We keep getting asked for a small air-powered rotary actuator: something that swings a shaft back and forth up to half a turn, for people building automated machines who need to flip workpieces, swing grippers or work flaps. I'd like one we can sell 20,000 of a year and make for about €30. Customers must be able to set any swing from 0 to 180 degrees, each end on its own, with one hand tool and the unit still bolted to the machine. They also want to read the angle and to sense both ends with ordinary inductive switches.

It has to deliver 9 Nm at 6 bar and run on 2 to 8 bar, from -10 to +60 °C, at up to two full back-and-forth cycles a second. Customers throttle the air, and heavy loads get their own outside stops. Allow for 200 N sideways at the shaft end and 75 N along it. Keep everything within 145 mm wide, 105 mm high and 140 mm along the shaft, and under 1.6 kg. It goes onto existing machine plates: a 42 H8 pilot bore for centring, and two M8 screws parallel to the shaft, 80 mm apart, on a line 34 mm below the shaft's centre. The shaft end is 16 g7 with a DIN 6885 key 5 x 5 x 36 and an M5 thread in the end. Air comes from a two-outlet valve through G1/8 fittings.

You know us: we make air cylinders and valves, and tooling money is tight. Don't ask for left- and right-hand versions of anything. One person puts the unit together at a bench, and I'd like that to take ten minutes or less.

## Design

**What the brief comes down to**

9 Nm at 6 bar (0.6 N/mm²) needs 15,000 mm³ of pressure area times radius, plus an allowance for seal friction. The structure must bear 8 bar, the shaft-end loads and the blow at each end of the stroke. Each end must move a quarter turn, so the stops matter as much as the motor.

**1. A swinging vane turns the shaft directly**

A rack and pinion would fit the space. But it needs a finished bore, two sealed pistons, a rack, a pinion and two covers, and its teeth have backlash. At €30 I choose one vane in a half-ring chamber.

The chamber has a 43.5 mm radius and is 25 mm wide, with 11.5 mm rounds at the rim. The hub's radius is 14.7 mm. Area times radius is 25 × (43.5² − 14.7²)/2, less 2,300 for the rounds, or 18,600 mm³. That gives 11.2 Nm at 6 bar and 14.9 Nm at 8 bar. Draft narrows the chamber at mid-stroke, where 10.9 Nm is left at 6 bar.

**2. No joint in the vane's path**

A round body with a flat end cover is the obvious housing, but its joint would run along the corner that the vane wipes. So the shell is one casting, open toward the base. The vane slides in through that opening, and its lips never cross a joint.

A rubber ring seals the shell's foot. A saddle in the same moulding presses 0.9 mm into the hub from below and separates the two rooms. Each room has a G1/8 port in the base's underside, with a 4 mm passage.

**3. Holding the open shell together**

Both housing castings are zinc, which gives the chamber, bosses, ribs and fixed stop without machining them from solid. A solid base of 130 × 36 × 23.5 mm would weigh about 0.7 kg, so it is cored to 2.4 mm walls.

At 8 bar the air lifts the shell with up to 1.9 kN (2,400 mm² inside the seal, with both rooms under pressure). Two M6 screws at 6 Nm clamp with about 5 kN each (6/(0.2 × 0.006)).

The air also pushes each side wall outward with up to 3.3 kN (4,860 mm² less the hub's 680, × 0.8), and the open foot would spread. Four rails on the base hold the walls. Rails and shell are both milled to 31.4 ±0.02 mm, so the play is 0.04 mm at most.

**4. One spline for plastic and steel**

The vane is glass-filled polyamide, with its nitrile seal moulded on. A single 6 mm key would press on the plastic with about 22 MPa (1,500 N on 2.8 × 24.4 mm). Twenty spline teeth carry 83 N each at 8 bar, about 10 MPa over their straight middle 6 mm.

The shaft is C45. Its spline measures 19.8 mm over the tips, so it passes through the 20 mm rear bush at assembly. The same spline drives the stop disc. The disc's ground hub runs in the 25 mm front bush, which keeps both bushes off the teeth.

The worst rear-bush load is about 0.68 kN from the air and 0.4 kN from 200 N at the shaft end. Over 20 × 7.7 mm that is 7 MPa. At two cycles a second (0.13 m/s) this makes 0.9 MPa·m/s, half of a composite bush's usual limit of 1.8. The bushes' flanges take the axial load.

**5. Stops that move a quarter turn**

Stop screws in the housing lose: at 28.5 mm radius a quarter turn is 45 mm of travel, and over it the striking face turns by 90° against a straight screw and would bend it. Instead, a disc on the shaft has two curved slots. A cam in front and a jaw behind are clamped through each slot, and the jaw meets a cushion on the base's fixed stop. The vane never strikes the housing.

At 8 bar the jaw bears about 15/0.0285 = 530 N. The M6 clamp screw at 10 Nm gives roughly 7.5 kN (10/(0.22 × 0.006), as a countersunk head has more friction). Two faces at a friction of 0.1 then hold 1.5 kN, or 1.1 kN if the screw's locking patch takes 3 of the 10 Nm.

The polyurethane cushions are 3.5 mm thick. They soften the blow but give about 1.5° at 8 bar.

**6. Setting, reading and sensing from the front**

A 4 mm hexagon key reaches the clamp screws through two curved windows in the cap. Each cam's steel nose reaches out between cap and scale, as pointer and switch target. The scale has a tick every 2°, up to 120° to each side of zero, and two rows of printed numbers, one at every tenth degree. The back row is 3 mm high, in the 4 mm between the ticks and the noses' path, and is read against an index on the shell.

The front row gives each end's angle from mid-stroke. It is read at the side of the nose that faces zero, as the nose's middle has no mark. Each number has a line in its tick's path and stands on the line's zero side, where the nose doesn't hide it. The noses are 32° broad, which brings that side onto the ticks' tens: 30° from zero for an end 90° from mid-stroke, 120° for an end at mid-stroke. Ticks that stopped at 90° would leave the last 30° without a scale.

The noses reach 50.8 mm from the axis. When a jaw touches its cushion, the nose's lowest corner is 34° from straight down, 42.1 mm below the axis. The underside is 43 mm below the axis. A hard blow on the cushion can carry the nose about 0.5 mm past that, so the space under the noses must stay free.

**Making, at 20,000 a year**

- Base and shell: zinc die castings, then milled, drilled, tapped and lacquered, with rails, rebates, bush seats and spigot left bare. The base needs a slide on each long side, the shell one for the chamber.
- Vane: injection moulded. Its seal is cured around it in a second mould.
- Base seal: pressed nitrile rubber. Cushions: injection-moulded polyurethane.
- Shaft: turned, milled, hobbed, ground and nickel plated.
- Disc, cams and jaws: pressed and sintered steel, then broached, drilled or tapped, and plated. The disc's hub is ground.
- Scale ring and cap: injection-moulded ABS, with draft and snap hooks. The ring's numbers are printed on.
- Bought: two flanged bushes, key, shim, circlip, two housing screws and two clamp screws.

**Assembly**

1. Press the bushes into the shell, grease the chamber and slide in the vane.
2. Push the shaft through from the output side. A jig lines up keyway and vane.
3. Lay the seal in the base and press in the cushions. Press the shell between the rails and tighten the housing screws.
4. Clip the disc into the scale ring, then screw on cams and jaws.
5. Slide the disc onto the spline, with the scale's zero in line with the keyway. Fit shim and circlip.
6. Snap on the cap, press in the key, and test for leakage and angle.

**Check against the brief**

- 9 Nm at 6 bar: to be tested. 10.9 Nm before friction leaves 1.9 Nm for the seals.
- 2 to 8 bar: missed for life at 8 bar; starting at 2 bar is to be tested. I estimate the zinc's local peaks, worst at the root of the front boss, close to its fatigue strength. The shell's wall must be thicker round that boss; how much has to be worked out, and it adds weight.
- -10 to +60 °C: to be tested. The vane's tooth roots have little margin at 8 bar and 60 °C together. Their life has to be worked out, and the teeth's straight middle made longer if it falls short.
- 0 to 180°, each end separate: missed near zero under pressure. At the cushions' first touch the range is 0 to 184°. At 8 bar the cushions add about 1.5° at each end: the widest swing becomes 187°, and a zero setting still rocks by 3°. That is the price of soft stops. Firm stops would take a harder blow, so the buyer is asked whether 3° at 8 bar is small enough.
- One hand tool, in place: met, with the 4 mm key.
- Angle reading: met, with ticks as far as the noses' sides go and a row of numbers each for index and noses. The numbers are ink, which the model doesn't show. Switch sensing: to be tested with the customers' switches.
- Two cycles a second: to be tested. I estimate a blow of up to 1.1 kN from the bare rotor when throttled, against the clamp's 1.1 to 1.5 kN, so the tightening torque must rise by the patch's drag. Unthrottled, the stops can slip, so flow controls are compulsory. Exhaust throttles don't brake the first stroke after venting, so the air supply also needs a soft-start valve. The instructions call for both. How much energy a load may bring without outside stops is to be tested too.
- 200 N and 75 N on the shaft: met by calculation; wear to be tested. Air and 200 N bend the 15.75 mm spline root with 18 Nm. With the torque that is 60 MPa, where notched C45 bears about 100. 75 N puts under 1 MPa on a flange.
- Size: met, at 130 of 145 mm wide, 93.8 of 105 mm high over the noses and 125.5 of 140 mm long.
- 1.6 kg: to be weighed, as the estimate is 1.3 to 1.45 kg plus about 25 g for each millimetre that the shell's front wall gains.
- Machine plate, shaft end and fittings: met for the 42 h8 spigot, the M8 holes 80 mm apart and 34 mm (43 − 9) below the axis, the key, M5 and G1/8. Not yet for g7: the shaft end is ground to it before plating, and must be ground smaller by twice the nickel's thickness. The buyer is to say whether the plates leave room for the rear bush's 30 mm flange and the shaft's 27 mm collar, which reach 6.5 and 9 mm into the pilot bore. A nose near its cushion can cover a mounting screw, so the stops are opened wide and the drive is turned to mid-stroke for bolting on.
- No handed parts: met. Cams, jaws and cushions are each used twice.
- Ten minutes at the bench: to be tested. Snap fits and splines serve it.
- €30 and tight tooling money: not costed. Eleven pieces need a mould, die or press tool; pieces and tools have to be priced. The two castings, the plastic vane, the sintered stop parts and the bought bushes serve it.

**Still to do**

The model below doesn't have the thicker wall round the shell's front boss yet. All four points hold up its release.

1. Work out that wall and calculate the shell afresh, then test it for bursting and life.
2. Try a freshly vented drive from 2 to 8 bar behind a soft-start valve, which at low pressure may open fully before the vane starts.
3. Get the buyer's answer on the smallest swing.
4. Settle the vane's teeth, the clamp torque, the shaft end's g7, the room in the plates and the prices.

design.py (build123d, millimetres) builds the pieces and their assembly, and ends with product, the parts list, where each made piece names the folder of its shop programs. Its other words: bodies: what moves as one, the first standing still; joins: how the copies of a body hold; joints: a tree, each at 0 in the pose drawn; after: joints that move first; holds_by: the pair that keeps a setting, or hand, or load; flexible: thin and springy; stops: copies that meet at the end of a range; order: each copy with the way it comes from, and how far; show: about six seconds of the product at work; stands: false if it is held, hung or bolted down; mounted: what a wall, door or bench holds; in_place: wound, tied or threaded where it sits; carries: the load of its use; yearly: how many are made in a year; spec: the ratings, loads, sizes and flows of such a product; tolerances: datums, sizes and fits that matter, by piece. Part 1 of 2:

FILE: design.py
"""Pneumatic semi-rotary vane drive, size 32, 0 to 180 degrees.

Shell and rotor pieces: z runs along the shaft from the chamber's middle toward the cap;
the shell's crown is at +y, the vane and the scale's zero are at +x. The base stands on z = 0.
"""
import math

from build123d import *


AXIS_H = 43
SWING = 180
DRAFT = 1
EDGE = 0.5  # round on the castings' edges
UP = (Align.CENTER, Align.CENTER, Align.MIN)
DOWN = (Align.CENTER, Align.CENTER, Align.MAX)
OUTWARD = (Align.MIN, Align.CENTER)

# Chamber, greased: 11 Nm at 6 bar and under 15 Nm at 8 bar before friction
ROOM_R, ROOM_HALF, ROOM_ROUND = 43.5, 12.5, 11.5
FINE_DRAFT = 0.6  # on faces that seal or fit as they leave the tool
FLARE = 1.5  # the walls spread toward the open side
SQUEEZE = 0.6  # how far the lips and rings stand into the walls
MOUTH_LEAD, MOUTH_SLOPE = 0.5, 20  # eases the seals into the chamber

# Base
BASE_L, BASE_W, BASE_H = 130, 36, 23.5
BASE_END, BASE_END_R = 14.5, 21  # flat and corner radius of each end
MOUNT_X, MOUNT_Z, MOUNT_D, MOUNT_BORE, MOUNT_SINK = 40, 9, 8.5, 15, 8.5  # for ISO 4762 M8
BASE_WALL, BASE_RIB, DECK, CORE_DRAFT = 2.4, 2.2, 18, 1.5  # cored underside
SEAT, SEAT_PLAY = 21.5, 0.2  # the shell stands on this floor
PORT_X, PORT_D, PORT_PITCH, PORT_THREAD = 20, 9.728, 0.907, 9  # G1/8 to ISO 228-1
PORT_BOSS, PORT_FACE, PORT_SINK, PORT_CORE, PORT_DRILLED, PASSAGE_D = 16.5, 15, 0.3, 8.8, 17, 4
WELL_X, WELL_L, WELL_W, WELL_FLOOR = 38.8, 7, 14, 15.5  # cores the metal over each mounting hole
SCREW_X, SCREW_D, SCREW_L, SCREW_CLEAR, SCREW_CORE = 56, 6, 20, 6.6, 5  # ISO 4762 M6, tightened to 6 Nm
SCREW_BOSS, SCREW_SEAT = 12, 14
STOP_IN, STOP_OUT, STOP_END, STOP_ANGLE = 21.5, 35, 33.5, 22  # fixed stop
STOP_CORE, STOP_ROOT, STOP_RIB_X = 5, 4, 7.5  # its core, its root radius, and the two ribs that carry its flanks through the base
RAIL_X, RAIL_L, RAIL_Y, RAIL_LEAD = 26, 25, 15.7, 0.6  # four milled rails hold the shell's walls against the air
RAIL_FIT = 0.02  # plus or minus, between the rails and over the shell's rebates, each milled in one set-up and left bare

# Base seal, and cushion pads of 85 Shore A that give about 1.5 degrees at 8 bar
GASKET_IN, GASKET_OUT, GASKET_T, GROOVE_DEEP, GROOVE_PLAY, GROOVE_ROUND = 0.55, 1.95, 1.8, 1.3, 0.45, 1.1
SADDLE_W, SADDLE_CREST, SADDLE_SQUEEZE, FENCE_TOP = 7, 4, 0.9, 26
SADDLE_END, SADDLE_TAPER = 1, 3.5  # each end is a lip that stands into the wall
PAD_R, PAD_W, PAD_T, PAD_L = 28.5, 10, 3.5, 10
PAD_NECK, PAD_FOOT, PAD_FOOT_T, PAD_GRIP = 6, 8, 2.5, 0.2

# Shell
FOOT = AXIS_H - SEAT
RIDGE_R, RIDGE_HALF, RIDGE_DRAFT = 48.7, 7.3, 4
SEAM_H, SEAM_HALF, SEAM_DRAFT = 0.3, 0.6, 20  # bead along the parting
DOME_R, DOME_HALF, DOME_ROUND = 50.6, 17.2, 20
SIDE_R, SIDE_HALF = 41.8, 16.5
LUG_X, LUG_TOP, LUG_SLOPE, LUG_HALF, LUG_ROUND, LUG_DRAFT = 62, 4, 22, 6.8, 1.8, 3
MARK_X, MARK_Y, MARK_D, MARK_DEEP = 55, -10.5, 5.5, 0.3  # ejector seats
INDEX_R, INDEX_W, INDEX_SLOPE = 45.8, 3.2, 25
LUG_THREAD, LUG_DRILLED = 16, 19
LUG_CORE_X, LUG_CORE_L, LUG_CORE_W, LUG_CORE_DEEP = 49.3, 3.6, 8.5, 21.5
BOSS_FRONT, BOSS_BACK, BOSS_ROOT, FRONT_SEAT = 33.2, 23, 2.5, 15.5  # each boss is as wide as its bush's flange
BORE_RAMP = 0.8  # chamfer in the chamber that the hub rings ride over at assembly
REBATE_D, REBATE_H = 6.35, 2.2  # the foot is milled to sit between the rails without play
SPIGOT_D, SPIGOT_IN, SPIGOT_END = 42, 36, 22  # centring spigot 42 h8

# Flanged composite bushes to ISO 3547: the shaft runs in one, the stop disc's hub in the other
BUSH_D, DISC_BUSH_D, BUSH_L, BUSH_T, BUSH_FLANGE, BUSH_BEND = 20, 25, 11.5, 1.5, 5, 1  # the flange is measured out from the bore
BUSH_OD, DISC_BUSH_OD = BUSH_D + 2 * BUSH_T, DISC_BUSH_D + 2 * BUSH_T
BUSH_GRIP, BUSH_PLAY = 0.05, 0.04  # oversize in the H7 seat; the journals are f7 before plating

# Shaft
JOURNAL_D, OUTPUT_D, COLLAR_D, CLIP_D = BUSH_D - BUSH_PLAY, 15.98, 27, 15  # the output is 16 g7 before plating
COLLAR_IN, COLLAR_OUT, OUTPUT_END, SHAFT_END = -BOSS_BACK - BUSH_T, -27, -66.5, 44.5
RELIEF_W, RELIEF_DEEP, LEAD = 2, 0.3, 0.8
MODULE, TEETH, PRESSURE_ANGLE, SPLINE_END = 0.9, 20, 20, 38.5  # one involute spline for vane and disc
SPLINE_D, SPLINE_ROOT, BORE_TIPS = MODULE * (TEETH + 2), MODULE * (TEETH - 2.5), 17
JOURNAL_END, NECK_D, NECK_Z, NECK_L, NECK_ROUND = -14.8, 15.6, -9, 10, 2  # the hob runs out in the neck, short of the journal
HUB_PLAY, DISC_PLAY = 0.05, 0.02  # a side, on the moulded and on the broached splines
KEY_W, KEY_L, KEYWAY_W, KEY_DEEP, KEY_Z = 5, 36, 4.98, 3, -47.3  # DIN 6885 A 5 x 5 x 36, keyway P9
END_THREAD, END_THREAD_L, END_CORE, END_DRILLED = 5, 12.5, 4.2, 16
CLIP_GROOVE, CLIP_SLOT, CLIP_T = 14.3, 1.1, 1  # DIN 471 15 x 1
SHIM_D, SHIM_T = 21, 0.5  # DIN 988; its thickness is chosen to leave 0.3 to 0.4 of end play

# Vane and its seal of 60 Shore A
HUB_R, HUB_HALF, HUB_MOUTH, TEETH_HALF, TEETH_ROUND = 14.7, 12.2, 20.8, 9, 0.2
TEETH_LAND = 3  # to each side of the middle the teeth have no draft, and lie flat on the shaft's
RING_IN, RING_EDGE = 12.7, 0.5
RING_SHOULDER = ROOM_HALF + SQUEEZE - RING_EDGE  # the saddle's track ends here, at the wall
BLADE_T, BLADE_GAP, ROOT_R = 4, 3, 14.2
TRACK_X, TRACK_LEAN = 4.5, 3  # the track's edge, along which the moulds' halves shut
WEB_ANGLE, WEB_END, WEB_TIP = 64, 36, 4.8
JACKET_T, JACKET_GAP = 7.4, 2.2
LIP = [(1.5, -0.5), (3.1, SQUEEZE), (3.4, SQUEEZE), (3.7, 0), (2.4, -1.3), (2.4, -BLADE_GAP)]  # from the blade's middle, and into the wall

# Stop disc and jaws
DISC_R, DISC_Z, DISC_T = 39.5, 35, 4
DISC_TOP = DISC_Z + DISC_T
DISC_HUB_D, DISC_HUB_END, DISC_HUB_ROOT = DISC_BUSH_D - BUSH_PLAY, 22.5, 1
RIM_IN, RIM_T = 37.5, 2  # the thin rim that the scale ring clips on
CLIP_Z = DISC_TOP + SHIM_T
CLAMP_R, CLAMP_L, CLAMP_HEAD = 29.3, 20, 13.44  # ISO 10642 M6, tightened to 10 Nm
SLOT_W, PEG_T, PEG_IN, PEG_ANGLE, PEG_PLAY = 6.6, 3.4, 1.5, 15.5, 0.2
NOTCH_W, NOTCH_X = 10.6, 35.4
JAW_IN, JAW_OUT, JAW_T, JAW_ANGLE = 21.5, 36.5, 10, 22
CAM_AT = 180 - SWING / 2 - STOP_ANGLE - JAW_ANGLE  # from the scale's zero, at full swing
OVER = 2  # each stop opens this much further
SET_SPAN = SWING / 2 + OVER

# Cams
NOSE_IN, NOSE_SIDE, NOSE_R, NOSE_ANGLE, NOSE_TIP = 42.5, 45, 50.8, 16, 10  # the angle brings the nose's side onto the scale's tens
NOSE_BACK, NOSE_FRONT, NOSE_EDGE, NOSE_LAND = 30, 42.3, 0.7, 0.2  # the chamfer ends in a land
BLOCK_IN, BLOCK_OUT, BLOCK_TOP, BLOCK_ANGLE = 20, 38.8, 45.5, 26  # clamp block under the cap

# Scale ring
SCALE_R, SCALE_IN, SCALE_BACK, SCALE_FRONT = 41.8, 39.7, 20.5, 38.6
TICK_SPAN, TICK_STEP, TICK_W, TICK_DEEP, TICK_SHORT, TICK_LONG = 240, 2, 0.6, 0.3, 3.5, 5.5
LEDGE_R, LEDGE_T = 38.7, 2
CATCH_X, CATCH_W, CATCH_Z = 38.2, 10.2, 29
CLAW_AT, CLAW_ANGLE, CLAW_GRIP, SNAP_PLAY = 20, 9, 0.7, 0.1  # a claw to each side of each catch

# Cap
CAP_FRONT, CAP_SHOULDER, CAP_FLAT, CAP_WALL = 59, 55.7, 34.2, 2.4
SLIT_TOP, SLIT_ANGLE = 43, 18
WINDOW_W, WINDOW_SPAN, WINDOW_DEEP, WINDOW_WALL = 7.6, 96, 5.5, 1.4
GRIPS, GRIP_IN, GRIP_BACK, GRIP_ANGLE, GRIP_DEEP = 12, 35.5, 48, 9.3, 0.7
DIMPLE_D, DIMPLE_DEEP, PIP_D = 10.5, 0.7, 1.6
LEG_X, LEG_W, LEG_T, LEG_END, BARB, BARB_RETURN = 38, 10, 1.5, 25.5, 1, 60  # snap legs
SOCKET_D, SOCKET_WALL, SOCKET_END = CLIP_D + 0.3, 1.5, 41.5  # centres on the shaft

ON_AXIS = Location(Plane.XZ.shift_origin((0, 0, AXIS_H)))


def tan(angle):
    return math.tan(math.radians(angle))


def polar(radius, angle):
    return radius * math.cos(math.radians(angle)), radius * math.sin(math.radians(angle))


def pair(x):
    return Locations((-x, 0), (x, 0))


def turned(points, rounds=(), arc=360):
    """A body of revolution about z from its (r, z) corners; rounds are (corner's number, radius)."""
    with BuildPart() as body:
        with BuildSketch(Plane.XZ) as profile:
            Polygon(*points, align=None)
            for corner, radius in rounds:
                fillet(profile.vertices().sort_by_distance((*points[corner], 0))[0], radius)
        revolve(axis=Axis.Z, revolution_arc=arc)
    return body.part


def tapped(thread, length, core, depth):
    """A blind tapped hole up from z = 0, ending in the drill's 140 degree point."""
    return turned([(0, 0), (thread / 2, 0), (thread / 2, length), (core / 2, length), (core / 2, depth), (0, depth + core / 2 * tan(20))])


def arch(radius):
    """Outline of the housing: a half round on two spreading legs that run past the foot."""
    (x, y), low = polar(radius, FLARE), FOOT + 5
    toe = x + (y + low) * tan(FLARE)
    with BuildSketch() as outline:
        with BuildLine():
            ThreePointArc((x, y), (0, radius), (-x, y))
            Polyline((-x, y), (-toe, -low), (toe, -low), (x, y))
        make_face()
    return outline.sketch


def crown(body):
    """The edges of an extruded arch's upper face, without the one along its foot."""
    return body.faces().sort_by(Axis.Z)[-1].edges().sort_by(Axis.Y)[1:]


def sector(inner, outer, half_angle):
    with BuildSketch() as outline:
        with BuildLine():
            arcs = [CenterArc((0, 0), r, -half_angle, 2 * half_angle) for r in (inner, outer)]
            Line(arcs[0] @ 0, arcs[1] @ 0)
            Line(arcs[0] @ 1, arcs[1] @ 1)
        make_face()
        fillet(outline.vertices(), 1)
    return outline.sketch


def arc_slots(width, span):
    """Two curved slots on the clamp screws' circle, one to each side of the scale's zero."""
    with BuildSketch() as slots:
        with BuildLine(mode=Mode.PRIVATE):
            path = CenterArc((0, 0), CLAMP_R, 90 - span / 2, span)
        with PolarLocations(0, 2):
            SlotArc(path, width)
    return slots.sketch


def spline(root_d, play, cap=0):
    """The spline's section, grown by play on flanks and tips; cap rounds the tips over. A tooth stands on +x."""
    pitch, tip, pressure = MODULE * TEETH / 2, SPLINE_D / 2 + play, math.radians(PRESSURE_ANGLE)
    base = pitch * math.cos(pressure)

    def flank(radius, side):
        roll = math.acos(base / radius)
        return polar(radius, side * (90 / TEETH + math.degrees(play / base + math.tan(pressure) - pressure - math.tan(roll) + roll)))

    with BuildSketch() as tooth:
        with BuildLine():
            Polyline(flank(base, -1), (0, 0), flank(base, 1))
            for side in (-1, 1):
                ThreePointArc(flank(base, side), flank(pitch, side), flank(tip, side))
            ThreePointArc(flank(tip, -1), (tip + cap, 0), flank(tip, 1))
        make_face()
    with BuildSketch() as section:
        Circle(root_d / 2)
        with PolarLocations(0, TEETH):
            add(tooth.sketch)
    return section.sketch


def chamber():
    """The half ring that the vane sweeps, open toward the base."""
    with BuildPart() as half:
        extrude(arch(ROOM_R), ROOM_HALF, both=True)
        fillet(crown(half), ROOM_ROUND)
    with BuildPart() as room:
        add(half.part, rotation=(-FINE_DRAFT, 0, 0))
        split(bisect_by=Plane.XY)
        mirror(about=Plane.XY)
    return room.part


def mouth(grow):
    """The chamber's opening at the shell's foot."""
    length, width = ROOM_R + FOOT * tan(FLARE), ROOM_HALF + FOOT * tan(FINE_DRAFT)
    with BuildSketch() as outline:
        RectangleRounded(2 * (length + grow), 2 * (width + grow), ROOM_ROUND + grow)
    return outline.sketch


def lug_outline(grow):
    with BuildSketch() as outline:
        top = [(x, LUG_TOP - (x - RIDGE_R) * tan(LUG_SLOPE)) for x in (LUG_X - 1, RIDGE_R)]
        Polygon((ROOM_R, -FOOT - 2), (LUG_X, -FOOT - 2), *top, (RIDGE_R - 2, 2 * LUG_TOP), (ROOM_R - 2, 2 * LUG_TOP), align=None)
        fillet([outline.vertices().sort_by_distance((*corner, 0))[0] for corner in top], LUG_ROUND + 0.7)
        if grow:
            offset(amount=grow)
    return outline.sketch


def shell_body():
    """The shell's outside: dome, ridge, flat sides and lugs."""
    with BuildPart() as lug:
        extrude(lug_outline(0), LUG_HALF, taper=LUG_DRAFT)
        fillet([e for e in lug.edges().group_by(Axis.Z)[-1] if e.center().X > ROOM_R + 2 and e.center().Y > -FOOT], LUG_ROUND)
        extrude(lug_outline(SEAM_H), SEAM_HALF, taper=SEAM_DRAFT)
    with BuildPart() as body:
        extrude(arch(DOME_R), DOME_HALF, both=True)
        fillet(crown(body), DOME_ROUND)
        split(bisect_by=Plane.XY.offset(RIDGE_HALF))
        split(bisect_by=Plane.XY.offset(SIDE_HALF - EDGE), keep=Keep.BOTTOM)
        extrude(arch(RIDGE_R), RIDGE_HALF, taper=RIDGE_DRAFT)
        extrude(arch(SIDE_R), SIDE_HALF, taper=2 * DRAFT)
        fillet(crown(body), EDGE)
        step = body.edges().filter_by(lambda e: e.length > FOOT and e.center().Y > -FOOT)
        fillet(step.filter_by_position(Axis.Z, ROOM_HALF, SIDE_HALF - 2 * EDGE), EDGE)  # where the side's step meets the dome
        extrude(arch(RIDGE_R + SEAM_H), SEAM_HALF, taper=SEAM_DRAFT)
        add([lug.part, lug.part.mirror(Plane.YZ)])
        split(bisect_by=Plane.XZ.offset(FOOT), keep=Keep.BOTTOM)
        mirror(about=Plane.XY)
    return body.part


def make_shell():
    with BuildPart() as shell:
        add(shell_body())
        with Locations((0, MARK_Y, LUG_HALF)), pair(MARK_X):
            Cylinder(MARK_D / 2, 2 * MARK_DEEP, mode=Mode.SUBTRACT)
        # the index that the scale is read against
        with BuildPart():
            with BuildSketch(Plane.XY.offset(LUG_HALF)):
                with Locations((0, INDEX_R)):
                    RectangleRounded(INDEX_W, 8, EDGE, align=(Align.CENTER, Align.MAX))
            extrude(amount=SIDE_HALF - LUG_HALF, taper=DRAFT)
            split(bisect_by=Plane((0, SIDE_R, SIDE_HALF), z_dir=(0, tan(INDEX_SLOPE), 1)), keep=Keep.BOTTOM)
        # bearing bosses, and the centring spigot on the output side
        for end, bore in ((BOSS_FRONT, DISC_BUSH_D), (-BOSS_BACK, BUSH_D)):
            add(turned([(0, 0), (bore / 2 + BUSH_FLANGE + abs(end) * tan(DRAFT), 0), (bore / 2 + BUSH_FLANGE, end), (0, end)]))
        add(turned([(SPIGOT_IN / 2 - 1, 0), (SPIGOT_D / 2, 0), (SPIGOT_D / 2, -SPIGOT_END), (SPIGOT_IN / 2 + 0.5, -SPIGOT_END)]))
        for side, radius in ((SIDE_HALF, BOSS_ROOT), (-SIDE_HALF, 0.9)):
            fillet([e for e in shell.edges().filter_by(GeomType.CIRCLE) if abs(e.center().Z - side) < 0.01 and BUSH_OD < 2 * e.radius < SPIGOT_D - 1], radius)
        add(chamber(), mode=Mode.SUBTRACT)
        extrude(Plane.XZ.offset(FOOT) * mouth(MOUTH_LEAD), -4 * MOUTH_LEAD, taper=MOUTH_SLOPE, mode=Mode.SUBTRACT)
        with BuildSketch(Plane.XZ.offset(FOOT)):
            with pair(LUG_CORE_X):
                SlotOverall(LUG_CORE_W, LUG_CORE_L, rotation=90)
        extrude(amount=-LUG_CORE_DEEP, taper=CORE_DRAFT, mode=Mode.SUBTRACT)
        with BuildSketch(Plane.XZ.offset(FOOT)):
            with GridLocations(2 * RAIL_X, 2 * RAIL_Y + REBATE_D, 2, 2):
                SlotCenterToCenter(RAIL_L + 1, REBATE_D)
        extrude(amount=-REBATE_H, mode=Mode.SUBTRACT)
        # the bushes' seats, chamfered for the bend under each flange, and a ramp on both edges in the chamber
        Hole(BUSH_OD / 2)
        with Locations((0, 0, BOSS_FRONT)):
            Hole(DISC_BUSH_OD / 2, FRONT_SEAT)
        for face in (shell.faces().sort_by(Axis.Z)[k] for k in (0, -1)):
            chamfer(face.inner_wires()[0].edges(), BUSH_T)
        ramp = BUSH_OD / 2 + BORE_RAMP
        add(turned([(0, ROOM_HALF + ramp), (ramp + 1, ROOM_HALF - 1), (ramp + 1, 1 - ROOM_HALF), (0, -ROOM_HALF - ramp)]), mode=Mode.SUBTRACT)
        with Locations(Location((0, -FOOT, 0), (-90, 0, 0))), pair(SCREW_X):
            add(tapped(SCREW_D, LUG_THREAD, SCREW_CORE, LUG_DRILLED), mode=Mode.SUBTRACT)
    return shell.part


def base_outline(inset):
    reach = math.sqrt(BASE_END_R**2 - (BASE_END_R - (BASE_W - BASE_END) / 2) ** 2)
    with BuildSketch() as outline:
        with BuildLine():
            flat_end = BASE_L / 2 - reach
            Line((0, BASE_W / 2), (flat_end, BASE_W / 2))
            RadiusArc((flat_end, BASE_W / 2), (BASE_L / 2, BASE_END / 2), BASE_END_R)
            Line((BASE_L / 2, BASE_END / 2), (BASE_L / 2, 0))
            mirror(about=Plane.XZ)
            mirror(about=Plane.YZ)
        make_face()
        if inset:
            offset(amount=-inset)
    return outline.sketch


def pad_section(grow):
    """A cushion's face lies on the x axis; its dovetail points to +y."""
    right = [(PAD_W / 2, 0), (PAD_W / 2, PAD_T), (PAD_NECK / 2 + grow, PAD_T), (PAD_FOOT / 2 + grow, PAD_T + PAD_FOOT_T)]
    with BuildSketch() as section:
        Polygon(*right, *[(-x, y) for x, y in reversed(right)], align=None)
        fillet(section.vertices().group_by(Axis.Y)[0] + section.vertices().group_by(Axis.Y)[-1], 0.5)
    return section.sketch


PAD_PLACES = [Rot(0, 0, 270 + side * STOP_ANGLE) * Location((PAD_R, 0, STOP_END - PAD_L), (0, 0, 90 + side * 90)) for side in (-1, 1)]


def fixed_stop():
    """The block under the shaft that the jaws strike, with a dovetail for each cushion."""
    apex, length = PAD_T / math.sin(math.radians(STOP_ANGLE)), STOP_END - BASE_W / 2
    with BuildPart() as stop:
        with BuildSketch(Plane.XY.offset(BASE_W / 2)) as outline:
            Circle(STOP_OUT)
            Circle(STOP_IN, mode=Mode.SUBTRACT)
            Polygon((0, -apex), *[(side * AXIS_H * tan(STOP_ANGLE), -apex - AXIS_H) for side in (-1, 1)], align=None, mode=Mode.INTERSECT)
            fillet(outline.vertices(), 1)
            offset(amount=length * tan(DRAFT))
        extrude(amount=length, taper=DRAFT)
        with Locations((0, -PAD_R, BASE_W / 2)):  # the base's front wall
            Box(2 * STOP_OUT, STOP_OUT, BASE_WALL, align=DOWN)
        fillet(stop.faces().filter_by(Plane.XY).sort_by(Axis.Z)[1].inner_wires()[0].edges(), STOP_ROOT)
        split(bisect_by=Plane.XY.offset(BASE_W / 2))
        split(bisect_by=Plane.XZ.offset(AXIS_H - BASE_H + EDGE))
        with BuildSketch(Plane.XY.offset(STOP_END)):
            with Locations((0, -PAD_R - 1)):
                Circle(STOP_CORE / 2)
        extrude(amount=-length, taper=CORE_DRAFT, mode=Mode.SUBTRACT)
        for place in PAD_PLACES:
            extrude(place * pad_section(0), PAD_L, mode=Mode.SUBTRACT)
    return stop.part

def make_base():
    spread = FOOT * tan(FLARE) + SEAT_PLAY
    with BuildPart() as base:
        extrude(base_outline(0), BASE_H)
        with BuildSketch(Plane.XZ):
            Trapezoid(BASE_L, BASE_H, 90 - DRAFT, align=(Align.CENTER, Align.MIN))
        extrude(amount=BASE_W, both=True, mode=Mode.INTERSECT)
        fillet(base.edges().group_by(Axis.Z)[-1], EDGE)
        # the recess that takes the shell's foot, and the seal's groove
        with BuildSketch(Plane.XY.offset(SEAT)):
            Rectangle(2 * RIDGE_R, 2 * SIDE_HALF)
            for side in (-1, 1):
                with Locations((0, side * (DOME_ROUND - DOME_HALF))):
                    SlotOverall(2 * (DOME_R + spread), 2 * (DOME_ROUND + SEAT_PLAY), mode=Mode.INTERSECT)
            RectangleRounded(2 * (RIDGE_R + spread), 2 * (RIDGE_HALF + 2 * SEAT_PLAY), EDGE)
            RectangleRounded(2 * (SIDE_R + spread), 2 * (SIDE_HALF + SEAT_PLAY), EDGE)
            RectangleRounded(2 * (LUG_X + SEAT_PLAY), 2 * (LUG_HALF + SEAT_PLAY), EDGE)
            RectangleRounded(2 * (LUG_X + SEAM_H + 2 * SEAT_PLAY), 2 * (SEAM_HALF + 2 * SEAT_PLAY), 0.3)
        extrude(amount=BASE_H - SEAT, mode=Mode.SUBTRACT)
        with BuildPart() as rails:
            with Locations((0, 0, SEAT)), GridLocations(2 * RAIL_X, RAIL_Y + SIDE_HALF + EDGE, 2, 2):
                Box(RAIL_L, SIDE_HALF + EDGE - RAIL_Y, BASE_H - SEAT, align=UP)
            chamfer([e for e in rails.edges().group_by(Axis.Z)[-1] if abs(e.center().Y) < RAIL_Y + 0.1], RAIL_LEAD)
        with BuildSketch(Plane.XY.offset(SEAT)):
            add(mouth(GASKET_OUT + GROOVE_PLAY))
            add(mouth(GASKET_IN - GROOVE_PLAY), mode=Mode.SUBTRACT)
            Rectangle(SADDLE_W + GROOVE_PLAY, 2 * (ROOM_HALF + 1))
        extrude(amount=-GROOVE_DEEP, taper=FINE_DRAFT, mode=Mode.SUBTRACT)
        fillet(base.faces().filter_by_position(Axis.Z, SEAT - GROOVE_DEEP - 0.01, SEAT - GROOVE_DEEP + 0.01)[0].outer_wire().edges(), GROOVE_ROUND)
        # two fences back the saddle against the air
        with BuildSketch(Plane.XY.offset(SEAT)):
            with pair((SADDLE_W + GROOVE_PLAY + BASE_RIB) / 2):
                RectangleRounded(BASE_RIB, 2 * ROOM_HALF - 0.5, 0.5)
        extrude(amount=FENCE_TOP - SEAT, taper=CORE_DRAFT)
        with BuildSketch(Plane.XY.offset(SEAT)):
            with pair(WELL_X):
                RectangleRounded(WELL_L, WELL_W, 3)
        extrude(amount=WELL_FLOOR - SEAT, taper=2 * CORE_DRAFT, mode=Mode.SUBTRACT)
        fillet(base.edges(Select.LAST).group_by(Axis.Z)[0], 1)
        with Locations(ON_AXIS * Pos(0, 0, -SIDE_HALF)):
            Cylinder(SPIGOT_D / 2 + SEAT_PLAY, BASE_WALL, align=DOWN, mode=Mode.SUBTRACT)
        # pockets in the underside, between ribs and bosses
        with BuildSketch():
            add(base_outline(BASE_WALL))
            with pair(MOUNT_X):
                Rectangle(MOUNT_D + 2 * BASE_RIB, BASE_W, mode=Mode.SUBTRACT)
                with Locations((0, -BASE_W / 2)):
                    Rectangle(MOUNT_BORE + 2 * BASE_RIB, 2 * (MOUNT_SINK + BASE_WALL), mode=Mode.SUBTRACT)
            with pair(PORT_X):
                Circle(PORT_BOSS / 2, mode=Mode.SUBTRACT)
            Rectangle(2 * MOUNT_X, BASE_RIB, mode=Mode.SUBTRACT)
            with pair(STOP_RIB_X):
                Rectangle(BASE_RIB, BASE_W, mode=Mode.SUBTRACT)
            offset(amount=-1.4, kind=Kind.INTERSECTION)  # round the corners
            offset(amount=1.4)
        extrude(amount=DECK, taper=CORE_DRAFT, mode=Mode.SUBTRACT)
        fillet(base.edges().filter_by_position(Axis.Z, DECK - 0.01, DECK + 0.01).filter_by(Plane.XY), 0.8)
        # a boss under each housing screw's head, tied to the end wall and the mounting rib
        with BuildSketch(Plane.XY.offset(DECK + 0.5)):
            with Locations((SCREW_X, 0)):
                Circle(SCREW_BOSS / 2)
                Rectangle(BASE_L / 2 - SCREW_X - 1, SCREW_BOSS, align=OUTWARD)
                Rectangle(SCREW_X - MOUNT_X - MOUNT_D / 2 - 1, BASE_RIB + 1, align=(Align.MAX, Align.CENTER))
            mirror(about=Plane.YZ)
        extrude(amount=SCREW_SEAT - DECK - 0.5, taper=2 * CORE_DRAFT)
        add(ON_AXIS * fixed_stop())
        with Locations(Plane.XZ.offset(BASE_W / 2)), Locations((0, MOUNT_Z)), pair(MOUNT_X):
            CounterBoreHole(MOUNT_D / 2, MOUNT_BORE / 2, MOUNT_SINK)
        with pair(PORT_X):
            add(tapped(PORT_D, PORT_THREAD, PORT_CORE, PORT_DRILLED), mode=Mode.SUBTRACT)
            Hole(PASSAGE_D / 2)
            Cylinder(PORT_FACE / 2, PORT_SINK, align=UP, mode=Mode.SUBTRACT)
        with pair(SCREW_X):
            Hole(SCREW_CLEAR / 2)
    return base.part


def make_base_seal():
    """A saddle that presses on the vane's hub and both walls, and a ring under the shell's foot. It lies on z = 0."""
    floor, end = SEAT - GROOVE_DEEP, ROOM_HALF + FOOT * tan(FINE_DRAFT) + SADDLE_END
    body, lip = SADDLE_W / 2, SADDLE_CREST / 2
    with BuildPart() as seal:
        with BuildSketch(Plane.XZ):
            right = [(body, 0), (body, FENCE_TOP - floor), (lip, AXIS_H - HUB_R + SADDLE_SQUEEZE - floor)]
            Polygon(*right, *[(-x, z) for x, z in reversed(right)], align=None)
        extrude(amount=end, both=True)
        chamfer(seal.edges().group_by(Axis.Z)[-1].filter_by(Axis.X), SADDLE_END)  # the shell slides on over these
        with BuildSketch():
            right = [(lip, -end), (body, SADDLE_TAPER - end), (body, end - SADDLE_TAPER), (lip, end)]
            Polygon(*right, *[(-x, y) for x, y in reversed(right)], align=None)
        extrude(amount=AXIS_H, mode=Mode.INTERSECT)
        with BuildPart() as ring:
            with BuildSketch():
                add(mouth(GASKET_OUT))
                add(mouth(GASKET_IN), mode=Mode.SUBTRACT)
            extrude(amount=GASKET_T)
            fillet(ring.edges().filter_by(Plane.XY), 0.55)
    return seal.part


def make_cushion():
    """Pressed into its dovetail; the disc in front keeps it from working out."""
    with BuildPart() as pad:
        extrude(pad_section(PAD_GRIP), PAD_L)
        chamfer(pad.edges().group_by(Axis.Z)[0], 0.4)
    return pad.part


def sweep_section(grow):
    """The chamber's section from the axis to the rim, on the XZ plane."""
    with BuildSketch(Plane.XZ) as section:
        Rectangle(ROOM_R + grow, 2 * (ROOM_HALF + grow), align=OUTWARD)
        fillet(section.vertices().group_by(Axis.X)[-1], ROOM_ROUND + grow)
    return section.sketch


def hub_radius(z):
    return HUB_R - (ROOM_HALF - BLADE_GAP - z) * tan(FINE_DRAFT)


def track_side(half=ROOM_HALF - BLADE_GAP):
    """The side of the hub that runs on the saddle, from end to end of its track; half is its reach along the axis."""
    with BuildPart() as side:
        with BuildSketch(Plane.XZ):
            x = TRACK_X - half * tan(TRACK_LEAN)
            Polygon((-ROOM_R, -half), (x, -half), (TRACK_X, 0), (x, half), (-ROOM_R, half), align=None)
        extrude(amount=ROOM_R, both=True)
    return side.part


def make_vane():
    seat = ROOM_HALF - BLADE_GAP
    with BuildPart() as vane:
        with BuildSketch():
            Circle(ROOT_R)
            Rectangle(ROOM_R, BLADE_T, align=OUTWARD)
            fillet(vertices().filter_by_position(Axis.X, 0, ROOT_R), 0.8)
        extrude(amount=seat, taper=FINE_DRAFT)
        extrude(sweep_section(-BLADE_GAP), ROOT_R + 1, both=True, mode=Mode.INTERSECT)
        Cylinder(RING_IN, HUB_HALF, align=UP)
        # a web in the middle plane carries the blade's load to the hub
        with BuildSketch():
            x, y = polar(ROOT_R - 0.2, WEB_ANGLE)
            Polygon((x, -y), (WEB_END, -WEB_TIP), (WEB_END, WEB_TIP), (x, y), align=None)
            fillet(vertices().group_by(Axis.X)[-1], 0.8)
        extrude(amount=BLADE_T / 2, taper=DRAFT)
        # solid teeth with round roots, and a lead-in at each end
        lean = (HUB_HALF - TEETH_LAND) * tan(FINE_DRAFT)
        with BuildPart(mode=Mode.PRIVATE) as bore:
            extrude(spline(BORE_TIPS + 2 * lean, HUB_PLAY + lean, TEETH_ROUND), HUB_HALF - TEETH_LAND, taper=FINE_DRAFT)
            extrude(bore.faces().sort_by(Axis.Z)[-1], TEETH_LAND)
        add(bore.part.mirror(Plane.XY.offset(HUB_HALF / 2)), mode=Mode.SUBTRACT)
        add(turned([(0, TEETH_HALF), (BORE_TIPS / 2, TEETH_HALF), (HUB_MOUTH / 2, TEETH_HALF + 1), (HUB_MOUTH / 2 + 0.05, HUB_HALF), (0, HUB_HALF)]), mode=Mode.SUBTRACT)
        mirror(about=Plane.XY)
        # the saddle's track is drafted one way, so that no parting line runs along it
        with BuildPart():
            add(turned([(RING_IN - 1, -seat), (hub_radius(-seat), -seat), (HUB_R, seat), (RING_IN - 1, seat)]))
            add(track_side(), mode=Mode.INTERSECT)
    return vane.part


def seal_outside():
    """A jacket on the blade, two lips round its edge that the air presses onto the wall, and a ring on each end of the hub."""
    seat, top, start = ROOM_HALF - BLADE_GAP, ROOM_HALF + SQUEEZE, RING_IN + RING_EDGE
    with BuildPart() as seal:
        with BuildLine(Plane.XZ) as wall:
            FilletPolyline((start, ROOM_HALF), (ROOM_R, ROOM_HALF), (ROOM_R, -ROOM_HALF), (start, -ROOM_HALF), radius=ROOM_ROUND)
        with BuildSketch(Plane.YZ.offset(start)):
            with Locations((0, ROOM_HALF)):
                Polygon(*[(-y, z) for y, z in LIP], *reversed(LIP), align=None)
        sweep(path=wall.line)
        extrude(sweep_section(-JACKET_GAP), JACKET_T / 2, both=True)
        for side in (-1, 1):
            rim = hub_radius(side * seat)
            ring = [(RING_IN, seat), (rim, seat), (rim, RING_SHOULDER), (rim - RING_EDGE, top), (start, top), (RING_IN, RING_SHOULDER)]
            add(turned([(r, side * z) for r, z in ring]))
        Hole(RING_IN)
    return seal.part


def make_vane_seal():
    with BuildPart() as seal:
        add(seal_outside())
        add(make_vane(), mode=Mode.SUBTRACT)
    return seal.part


def make_shaft():
    journal, output, collar, tips, end = JOURNAL_D / 2, OUTPUT_D / 2, COLLAR_D / 2, SPLINE_D / 2, CLIP_D / 2
    with BuildPart() as shaft:
        add(turned([
            (0, OUTPUT_END), (output - LEAD, OUTPUT_END), (output, OUTPUT_END + LEAD), (output, COLLAR_OUT),
            (collar - 0.3, COLLAR_OUT), (collar, COLLAR_OUT + 0.3), (collar, COLLAR_IN - 0.3), (collar - 0.3, COLLAR_IN),
            (journal, COLLAR_IN), (journal, JOURNAL_END), (journal - LEAD / 2, JOURNAL_END + LEAD), (tips, NECK_Z), (tips, SPLINE_END - 2 * LEAD),
            (tips - 2 * LEAD, SPLINE_END), (end, SPLINE_END), (end, SHAFT_END - LEAD), (end - LEAD, SHAFT_END), (0, SHAFT_END)]))
        # grinding reliefs at the collar, the circlip's groove and the neck
        for root, start, width in ((output - RELIEF_DEEP, COLLAR_OUT - RELIEF_W, RELIEF_W), (journal - RELIEF_DEEP, COLLAR_IN, RELIEF_W),
                                   (CLIP_GROOVE / 2, CLIP_Z, CLIP_SLOT)):
            add(turned([(root, start), (collar, start), (collar, start + width), (root, start + width)]), mode=Mode.SUBTRACT)
        with BuildSketch(Plane.XZ):
            with Locations((NECK_D / 2 + NECK_ROUND, NECK_Z)):
                SlotOverall(NECK_L, 2 * NECK_ROUND, rotation=90)
        revolve(axis=Axis.Z, mode=Mode.SUBTRACT)
        with BuildSketch(Plane.XY.offset(NECK_Z)):
            Circle(collar)
            add(spline(SPLINE_ROOT, 0), mode=Mode.SUBTRACT)
        extrude(amount=SPLINE_END - NECK_Z, mode=Mode.SUBTRACT)
        # the keyway points the way of the vane and the scale's zero; a jig holds all three so at assembly
        with BuildSketch(Plane.YZ.offset(output - KEY_DEEP)):
            with Locations((0, KEY_Z)):
                SlotOverall(KEY_L + 0.1, KEYWAY_W, rotation=90)
        extrude(amount=KEY_DEEP, mode=Mode.SUBTRACT)
        with Locations((0, 0, OUTPUT_END)):
            add(tapped(END_THREAD, END_THREAD_L, END_CORE, END_DRILLED), mode=Mode.SUBTRACT)
    return shaft.part


def disc_outline():
    with BuildSketch() as outline:
        Circle(DISC_R)
        with PolarLocations(NOTCH_X, 2):
            Rectangle(DISC_R, NOTCH_W, align=OUTWARD, mode=Mode.SUBTRACT)
        fillet(outline.vertices().filter_by(lambda v: abs(abs(v.X) - NOTCH_X) < 0.01), 0.8)
    return outline.sketch


def make_stop_disc():
    """Its long hub is centred on the spline's ground tips, and is the front bearing's journal."""
    hub, rim = DISC_HUB_D / 2, DISC_Z + RIM_T
    with BuildPart() as disc:
        add(turned([(0, DISC_HUB_END), (hub - 0.3, DISC_HUB_END), (hub, DISC_HUB_END + LEAD), (hub, DISC_Z), (DISC_R + 1, DISC_Z),
                    (DISC_R + 1, rim), (RIM_IN, rim), (RIM_IN, DISC_TOP), (0, DISC_TOP)], [(3, DISC_HUB_ROOT)]))
        with BuildSketch():
            add(disc_outline())
            add(arc_slots(SLOT_W, SET_SPAN + 2 * PEG_ANGLE), mode=Mode.SUBTRACT)
            add(spline(BORE_TIPS, DISC_PLAY), mode=Mode.SUBTRACT)
        extrude(amount=DISC_TOP, mode=Mode.INTERSECT)
    return disc.part


def pegs(grow):
    with BuildSketch() as outline:
        with PolarLocations(CLAMP_R, 2, -PEG_ANGLE, 2 * PEG_ANGLE, endpoint=True):
            RectangleRounded(SLOT_W + 2 * (grow - PEG_PLAY), PEG_T + 2 * grow, 1 + grow)
    return outline.sketch


def make_stop_jaw():
    """Two pegs ride in the disc's slot and key the jaw to its cam."""
    with BuildPart() as jaw:
        extrude(Pos(0, 0, DISC_Z) * sector(JAW_IN, JAW_OUT, JAW_ANGLE), -JAW_T)
        extrude(Pos(0, 0, DISC_Z) * pegs(0), DISC_T + PEG_IN)
        with Locations((CLAMP_R, 0, DISC_Z)):
            Hole(SCREW_D / 2)
    return jaw.part


def nose_outline():
    with BuildSketch() as outline:
        with BuildLine():
            side = [polar(CLAMP_R, NOSE_ANGLE), polar(NOSE_SIDE, NOSE_ANGLE), polar(NOSE_R, NOSE_TIP)]
            Polyline(*[(x, -y) for x, y in reversed(side)], *side)
            CenterArc((0, 0), NOSE_R, -NOSE_TIP, 2 * NOSE_TIP)
        make_face()
        fillet(outline.vertices().sort_by(Axis.X)[2:], 1.5)
    return outline.sketch


def make_cam():
    with BuildPart() as cam:
        extrude(Pos(0, 0, NOSE_BACK) * nose_outline(), NOSE_FRONT - NOSE_EDGE - NOSE_BACK)
        with BuildSketch(Plane.XY.offset(NOSE_FRONT - NOSE_EDGE)):
            add(nose_outline())
            offset(amount=-NOSE_LAND)
        extrude(amount=NOSE_EDGE, taper=45)
        Cylinder(NOSE_IN, DISC_TOP, align=UP, mode=Mode.SUBTRACT)  # the nose hangs over the scale
        extrude(Pos(0, 0, DISC_TOP) * sector(BLOCK_IN, BLOCK_OUT, BLOCK_ANGLE), BLOCK_TOP - DISC_TOP)
        extrude(Pos(0, 0, DISC_TOP) * pegs(PEG_PLAY), PEG_IN + 0.6, mode=Mode.SUBTRACT)
        with Locations((CLAMP_R, 0, BLOCK_TOP)):
            CounterSinkHole(SCREW_CLEAR / 2, CLAMP_HEAD / 2, counter_sink_angle=90)
    return cam.part


def claw_places(arc):
    return Locations(*[Rot(0, 0, catch + side * CLAW_AT - arc / 2) for catch in (0, 180) for side in (-1, 1)])


def claw_window():
    low, high = DISC_Z - LEDGE_T, DISC_Z + RIM_T + SNAP_PLAY
    return turned([(RIM_IN, low), (SCALE_IN, low), (SCALE_IN, high), (RIM_IN, high)], arc=CLAW_ANGLE + 1)


def make_scale_ring():
    lean, ledge = tan(FINE_DRAFT), DISC_Z - LEDGE_T
    back_r = SCALE_R - (SCALE_FRONT - SCALE_BACK) * lean
    with BuildPart() as ring:
        add(turned([(back_r, SCALE_BACK), (SCALE_R, SCALE_FRONT), (SCALE_IN + 0.05, SCALE_FRONT), (SCALE_IN, DISC_Z), (LEDGE_R, DISC_Z),
                    (LEDGE_R, ledge), (SCALE_IN, ledge), (SCALE_IN + (ledge - SCALE_BACK) * lean, SCALE_BACK)]))
        # four claws snap over the disc's rim and hold it on the ledge, which is left out under each
        tip, hook = DISC_R - CLAW_GRIP, DISC_Z + RIM_T + SNAP_PLAY
        with claw_places(CLAW_ANGLE + 1):
            add(claw_window(), mode=Mode.SUBTRACT)
        with claw_places(CLAW_ANGLE):
            add(turned([(tip, hook), (SCALE_IN + 1, hook), (SCALE_IN + 1, SCALE_FRONT), (SCALE_IN - 0.1, SCALE_FRONT), (tip, hook + 0.2)], arc=CLAW_ANGLE))
        # two flat catches for the cap's legs; they also key the ring in the disc's notches
        with BuildSketch(Plane.XY.offset(DISC_Z)) as catches:
            with PolarLocations(CATCH_X, 2):
                Rectangle(SCALE_IN + 0.5 - CATCH_X, CATCH_W, align=OUTWARD)
        extrude(amount=DISC_T - 1, taper=DRAFT)
        extrude(catches.sketch, CATCH_Z - DISC_Z, taper=FINE_DRAFT)
        # ticks, as far to each side of zero as the noses' sides go; the numbers are printed on
        for step, length in ((TICK_STEP, TICK_SHORT), (10, TICK_LONG)):
            with BuildSketch(Plane.XY.offset(SCALE_BACK)):
                with PolarLocations(back_r - TICK_DEEP, TICK_SPAN // step + 1, -TICK_SPAN / 2, TICK_SPAN, endpoint=True):
                    Rectangle(1, TICK_W, align=OUTWARD)
            extrude(amount=length, taper=FINE_DRAFT, mode=Mode.SUBTRACT)
    return ring.part


def cap_skin(inset):
    """The cap's outer body, or what lies inset below its rim."""
    rim, shoulder = SCALE_R - inset, CAP_SHOULDER - inset
    return turned([(0, SCALE_FRONT), (rim, SCALE_FRONT), (rim - (shoulder - SCALE_FRONT) * tan(FINE_DRAFT), shoulder),
                   (CAP_FLAT, CAP_FRONT - inset), (0, CAP_FRONT - inset)], [(2, 2.5 - inset), (3, 4)])


def cap_slits():
    """The two gaps in the skirt that the cams reach through."""
    with BuildPart() as slits:
        with BuildSketch(Plane.XY.offset(SCALE_FRONT)):
            x, y = polar(4 * SCALE_R, SLIT_ANGLE)
            with PolarLocations(0, 2):
                Polygon((0, 0), (x, y), (x, 2 * y), (-x, 2 * y), (-x, y), align=None)
            Circle(SOCKET_D, mode=Mode.SUBTRACT)
        extrude(amount=SLIT_TOP - SCALE_FRONT)
    return slits.part


def cap_windows():
    with BuildPart() as windows:
        extrude(Pos(0, 0, CAP_FRONT) * arc_slots(WINDOW_W, WINDOW_SPAN), -WINDOW_DEEP, taper=DRAFT)
    return windows.part

def make_cap():
    roof, hook = CAP_FRONT - CAP_WALL, CATCH_Z - SNAP_PLAY + (CATCH_X - LEG_X) / tan(BARB_RETURN)
    crest = hook - BARB / tan(BARB_RETURN)
    with BuildPart() as grip:
        with BuildSketch(Plane.XY.offset(GRIP_BACK)):
            corners = [(x, x * tan(GRIP_ANGLE)) for x in (GRIP_IN, SCALE_R + 3)]
            Polygon(*[(x, -y) for x, y in corners], *reversed(corners), align=None)
        extrude(amount=CAP_FRONT + 2 - GRIP_BACK, taper=-DRAFT)
        fillet([e for e in grip.edges() if abs(e.center().Y) > 1 and e.center().X < SCALE_R and e.center().Z < CAP_FRONT], 1.5)
    with BuildPart() as cap:
        add(cap_skin(0))
        with PolarLocations(0, GRIPS):
            add(grip.part, mode=Mode.SUBTRACT)
        add(cap_skin(GRIP_DEEP))
        with BuildPart(mode=Mode.SUBTRACT):  # the inside, less a heel for each snap leg
            add(turned([(0, SCALE_FRONT), (SCALE_IN, SCALE_FRONT), (SCALE_IN - 0.3, CAP_SHOULDER - 1.8), (CAP_FLAT - 0.6, roof), (0, roof)], [(2, 1)]))
            with BuildSketch(Plane.XY.offset(DISC_TOP)):
                with PolarLocations(LEG_X - LEG_T, 2):
                    Rectangle(2 * CAP_WALL, LEG_W, align=OUTWARD)
            extrude(amount=CAP_FRONT - DISC_TOP, taper=-FINE_DRAFT, mode=Mode.SUBTRACT)
        add(cap_slits(), mode=Mode.SUBTRACT)
        extrude(Pos(0, 0, roof + 1) * arc_slots(WINDOW_W + 2 * WINDOW_WALL, WINDOW_SPAN), CAP_FRONT - WINDOW_DEEP - roof - 1, taper=DRAFT)
        add(cap_windows(), mode=Mode.SUBTRACT)
        lean, bore = (roof - SOCKET_END) * tan(FINE_DRAFT), SOCKET_D / 2
        add(turned([(bore, SOCKET_END), (bore + SOCKET_WALL, SOCKET_END), (bore + SOCKET_WALL + lean, roof), (bore - lean, roof)]))
        fillet([e for e in cap.edges().filter_by(GeomType.CIRCLE) if abs(e.center().Z - roof) < 0.01 and bore - 1 < e.radius < SOCKET_D], 0.5)
        # the legs pass the disc's notches and hook behind the ring's catches as the skirt seats on the ring; a firm pull frees them
        with BuildSketch(Plane.XZ):
            Polygon((LEG_X - LEG_T, DISC_TOP), (LEG_X - LEG_T + 0.2, LEG_END), (LEG_X - 0.2, LEG_END), (LEG_X + BARB, crest - 0.3),
                    (LEG_X + BARB, crest), (LEG_X, hook), (LEG_X, SCALE_FRONT), (SCALE_IN + 1, SCALE_FRONT), (SCALE_IN + 1, DISC_TOP), align=None)
            mirror(about=Plane.YZ)
        extrude(amount=LEG_W / 2, both=True)
        ball = (DIMPLE_D**2 / 4 + DIMPLE_DEEP**2) / (2 * DIMPLE_DEEP)
        with Locations((0, 0, CAP_FRONT - DIMPLE_DEEP + ball)):
            Sphere(ball, mode=Mode.SUBTRACT)
        with Locations((0, 0, roof)):
            Cylinder(PIP_D / 2, CAP_WALL - 0.1, align=UP)
    return cap.part


def make_bush(diameter=BUSH_D):
    """Flanged composite bush; the flange seats on z = 0."""
    bore, tip = diameter / 2, BUSH_T - BUSH_L
    seat, flange = bore + BUSH_T + BUSH_GRIP / 2, bore + BUSH_FLANGE
    return turned([(bore, tip), (seat - 0.2, tip), (seat, tip + 0.6), (seat, 0), (flange, 0), (flange, BUSH_T), (bore, BUSH_T)], [(3, BUSH_BEND), (6, 1.3)])


def make_disc_bush():
    return make_bush(DISC_BUSH_D)


def make_key():
    with BuildPart() as key:
        with BuildSketch():
            SlotOverall(KEY_L, KEY_W)
        extrude(amount=KEY_W)
        chamfer(key.edges().group_by(Axis.Z)[0] + key.edges().group_by(Axis.Z)[-1], 0.3)
    return key.part


def make_shim():
    with BuildPart() as shim:
        Cylinder(SHIM_D / 2, SHIM_T, align=UP)
        Hole(CLIP_D / 2 + 0.05)
    return shim.part


def make_circlip():
    """DIN 471 15 x 1, as sprung into its groove."""
    inner, width, lug, gap = CLIP_GROOVE / 2, 2.2, 3.6, 3
    with BuildPart() as clip:
        with BuildSketch():
            with Locations((0, 0.2 * width)):
                Circle(inner + 0.8 * width)
            Rectangle(gap + 2 * lug, inner + lug, align=(Align.CENTER, Align.MAX))
            Circle(inner + lug, mode=Mode.INTERSECT)
            Circle(inner, mode=Mode.SUBTRACT)
            Rectangle(gap, CLIP_D, align=(Align.CENTER, Align.MAX), mode=Mode.SUBTRACT)
            with Locations((0, -inner - 1.3)), pair((gap + lug) / 2):
                Circle(0.85, mode=Mode.SUBTRACT)
        extrude(amount=CLIP_T)
    return clip.part


def socket_screw(head, length, key):
    """An M6 screw from its head's (r, z) corners, with a hexagon socket."""
    shank, top = SCREW_D / 2, head[-1][1]
    with BuildPart() as screw:
        add(turned([(0, -length), (shank - 0.6, -length), (shank, 0.6 - length), *head, (0, top)]))
        with BuildSketch(Plane.XY.offset(top)):
            RegularPolygon(key / 2, 6, major_radius=False)
        extrude(amount=-0.66 * key, mode=Mode.SUBTRACT)
    return screw.part


def make_housing_screw():
    return socket_screw([(SCREW_D / 2, 0), (5, 0), (5, 5.5), (4.5, 6)], SCREW_L, 5)


def make_clamp_screw():
    return socket_screw([(SCREW_D / 2, (SCREW_D - CLAMP_HEAD) / 2), (CLAMP_HEAD / 2, 0)], CLAMP_L, 4)


if __name__ == "__main__":
    rotor = ON_AXIS * Rot(0, 0, 90 + SWING / 2)  # at one end of the stroke
    stops = [rotor * Rot(0, 0, side * CAM_AT) for side in (1, -1)]
    cushion, cam, jaw = make_cushion(), make_cam(), make_stop_jaw()
    housing_screw, clamp_screw = make_housing_screw(), make_clamp_screw()
    assembly = Compound(children=[
        Location() * make_base(),  # Base-1
        ON_AXIS * make_shell(),  # Shell-1
        Pos(0, 0, SEAT - GROOVE_DEEP) * make_base_seal(),  # Base seal-1
        *[Location((x, 0, SCREW_SEAT), (180, 0, 0)) * housing_screw for x in (-SCREW_X, SCREW_X)],  # Housing screw
        *[ON_AXIS * place * cushion for place in PAD_PLACES],  # Cushion
        ON_AXIS * Pos(0, 0, BOSS_FRONT) * make_disc_bush(),  # Disc bush-1
        ON_AXIS * Location((0, 0, -BOSS_BACK), (180, 0, 0)) * make_bush(),  # Bush-1
        rotor * make_shaft(),  # Shaft-1
        rotor * Location((OUTPUT_D / 2 - KEY_DEEP, 0, KEY_Z), (0, 90, 0)) * make_key(),  # Key-1
        rotor * make_vane(),  # Vane-1
        rotor * make_vane_seal(),  # Vane seal-1
        rotor * make_stop_disc(),  # Stop disc-1
        rotor * Pos(0, 0, DISC_TOP) * make_shim(),  # Shim-1
        rotor * Pos(0, 0, CLIP_Z) * make_circlip(),  # Circlip-1
        rotor * make_scale_ring(),  # Scale ring-1
        rotor * make_cap(),  # Cap-1
        *[place * cam for place in stops],  # Cam
        *[place * jaw for place in stops],  # Stop jaw
        *[place * Pos(CLAMP_R, 0, BLOCK_TOP) * clamp_screw for place in stops],  # Clamp screw
    ])

CENTRE, FRONT, BACK, BELOW = [0, 0, AXIS_H], [0, -1, 0], [0, 1, 0], [0, 0, -1]
product = {
    "name": "Pneumatic semi-rotary vane drive, size 32, 180 degrees",
    "yearly": 20000,
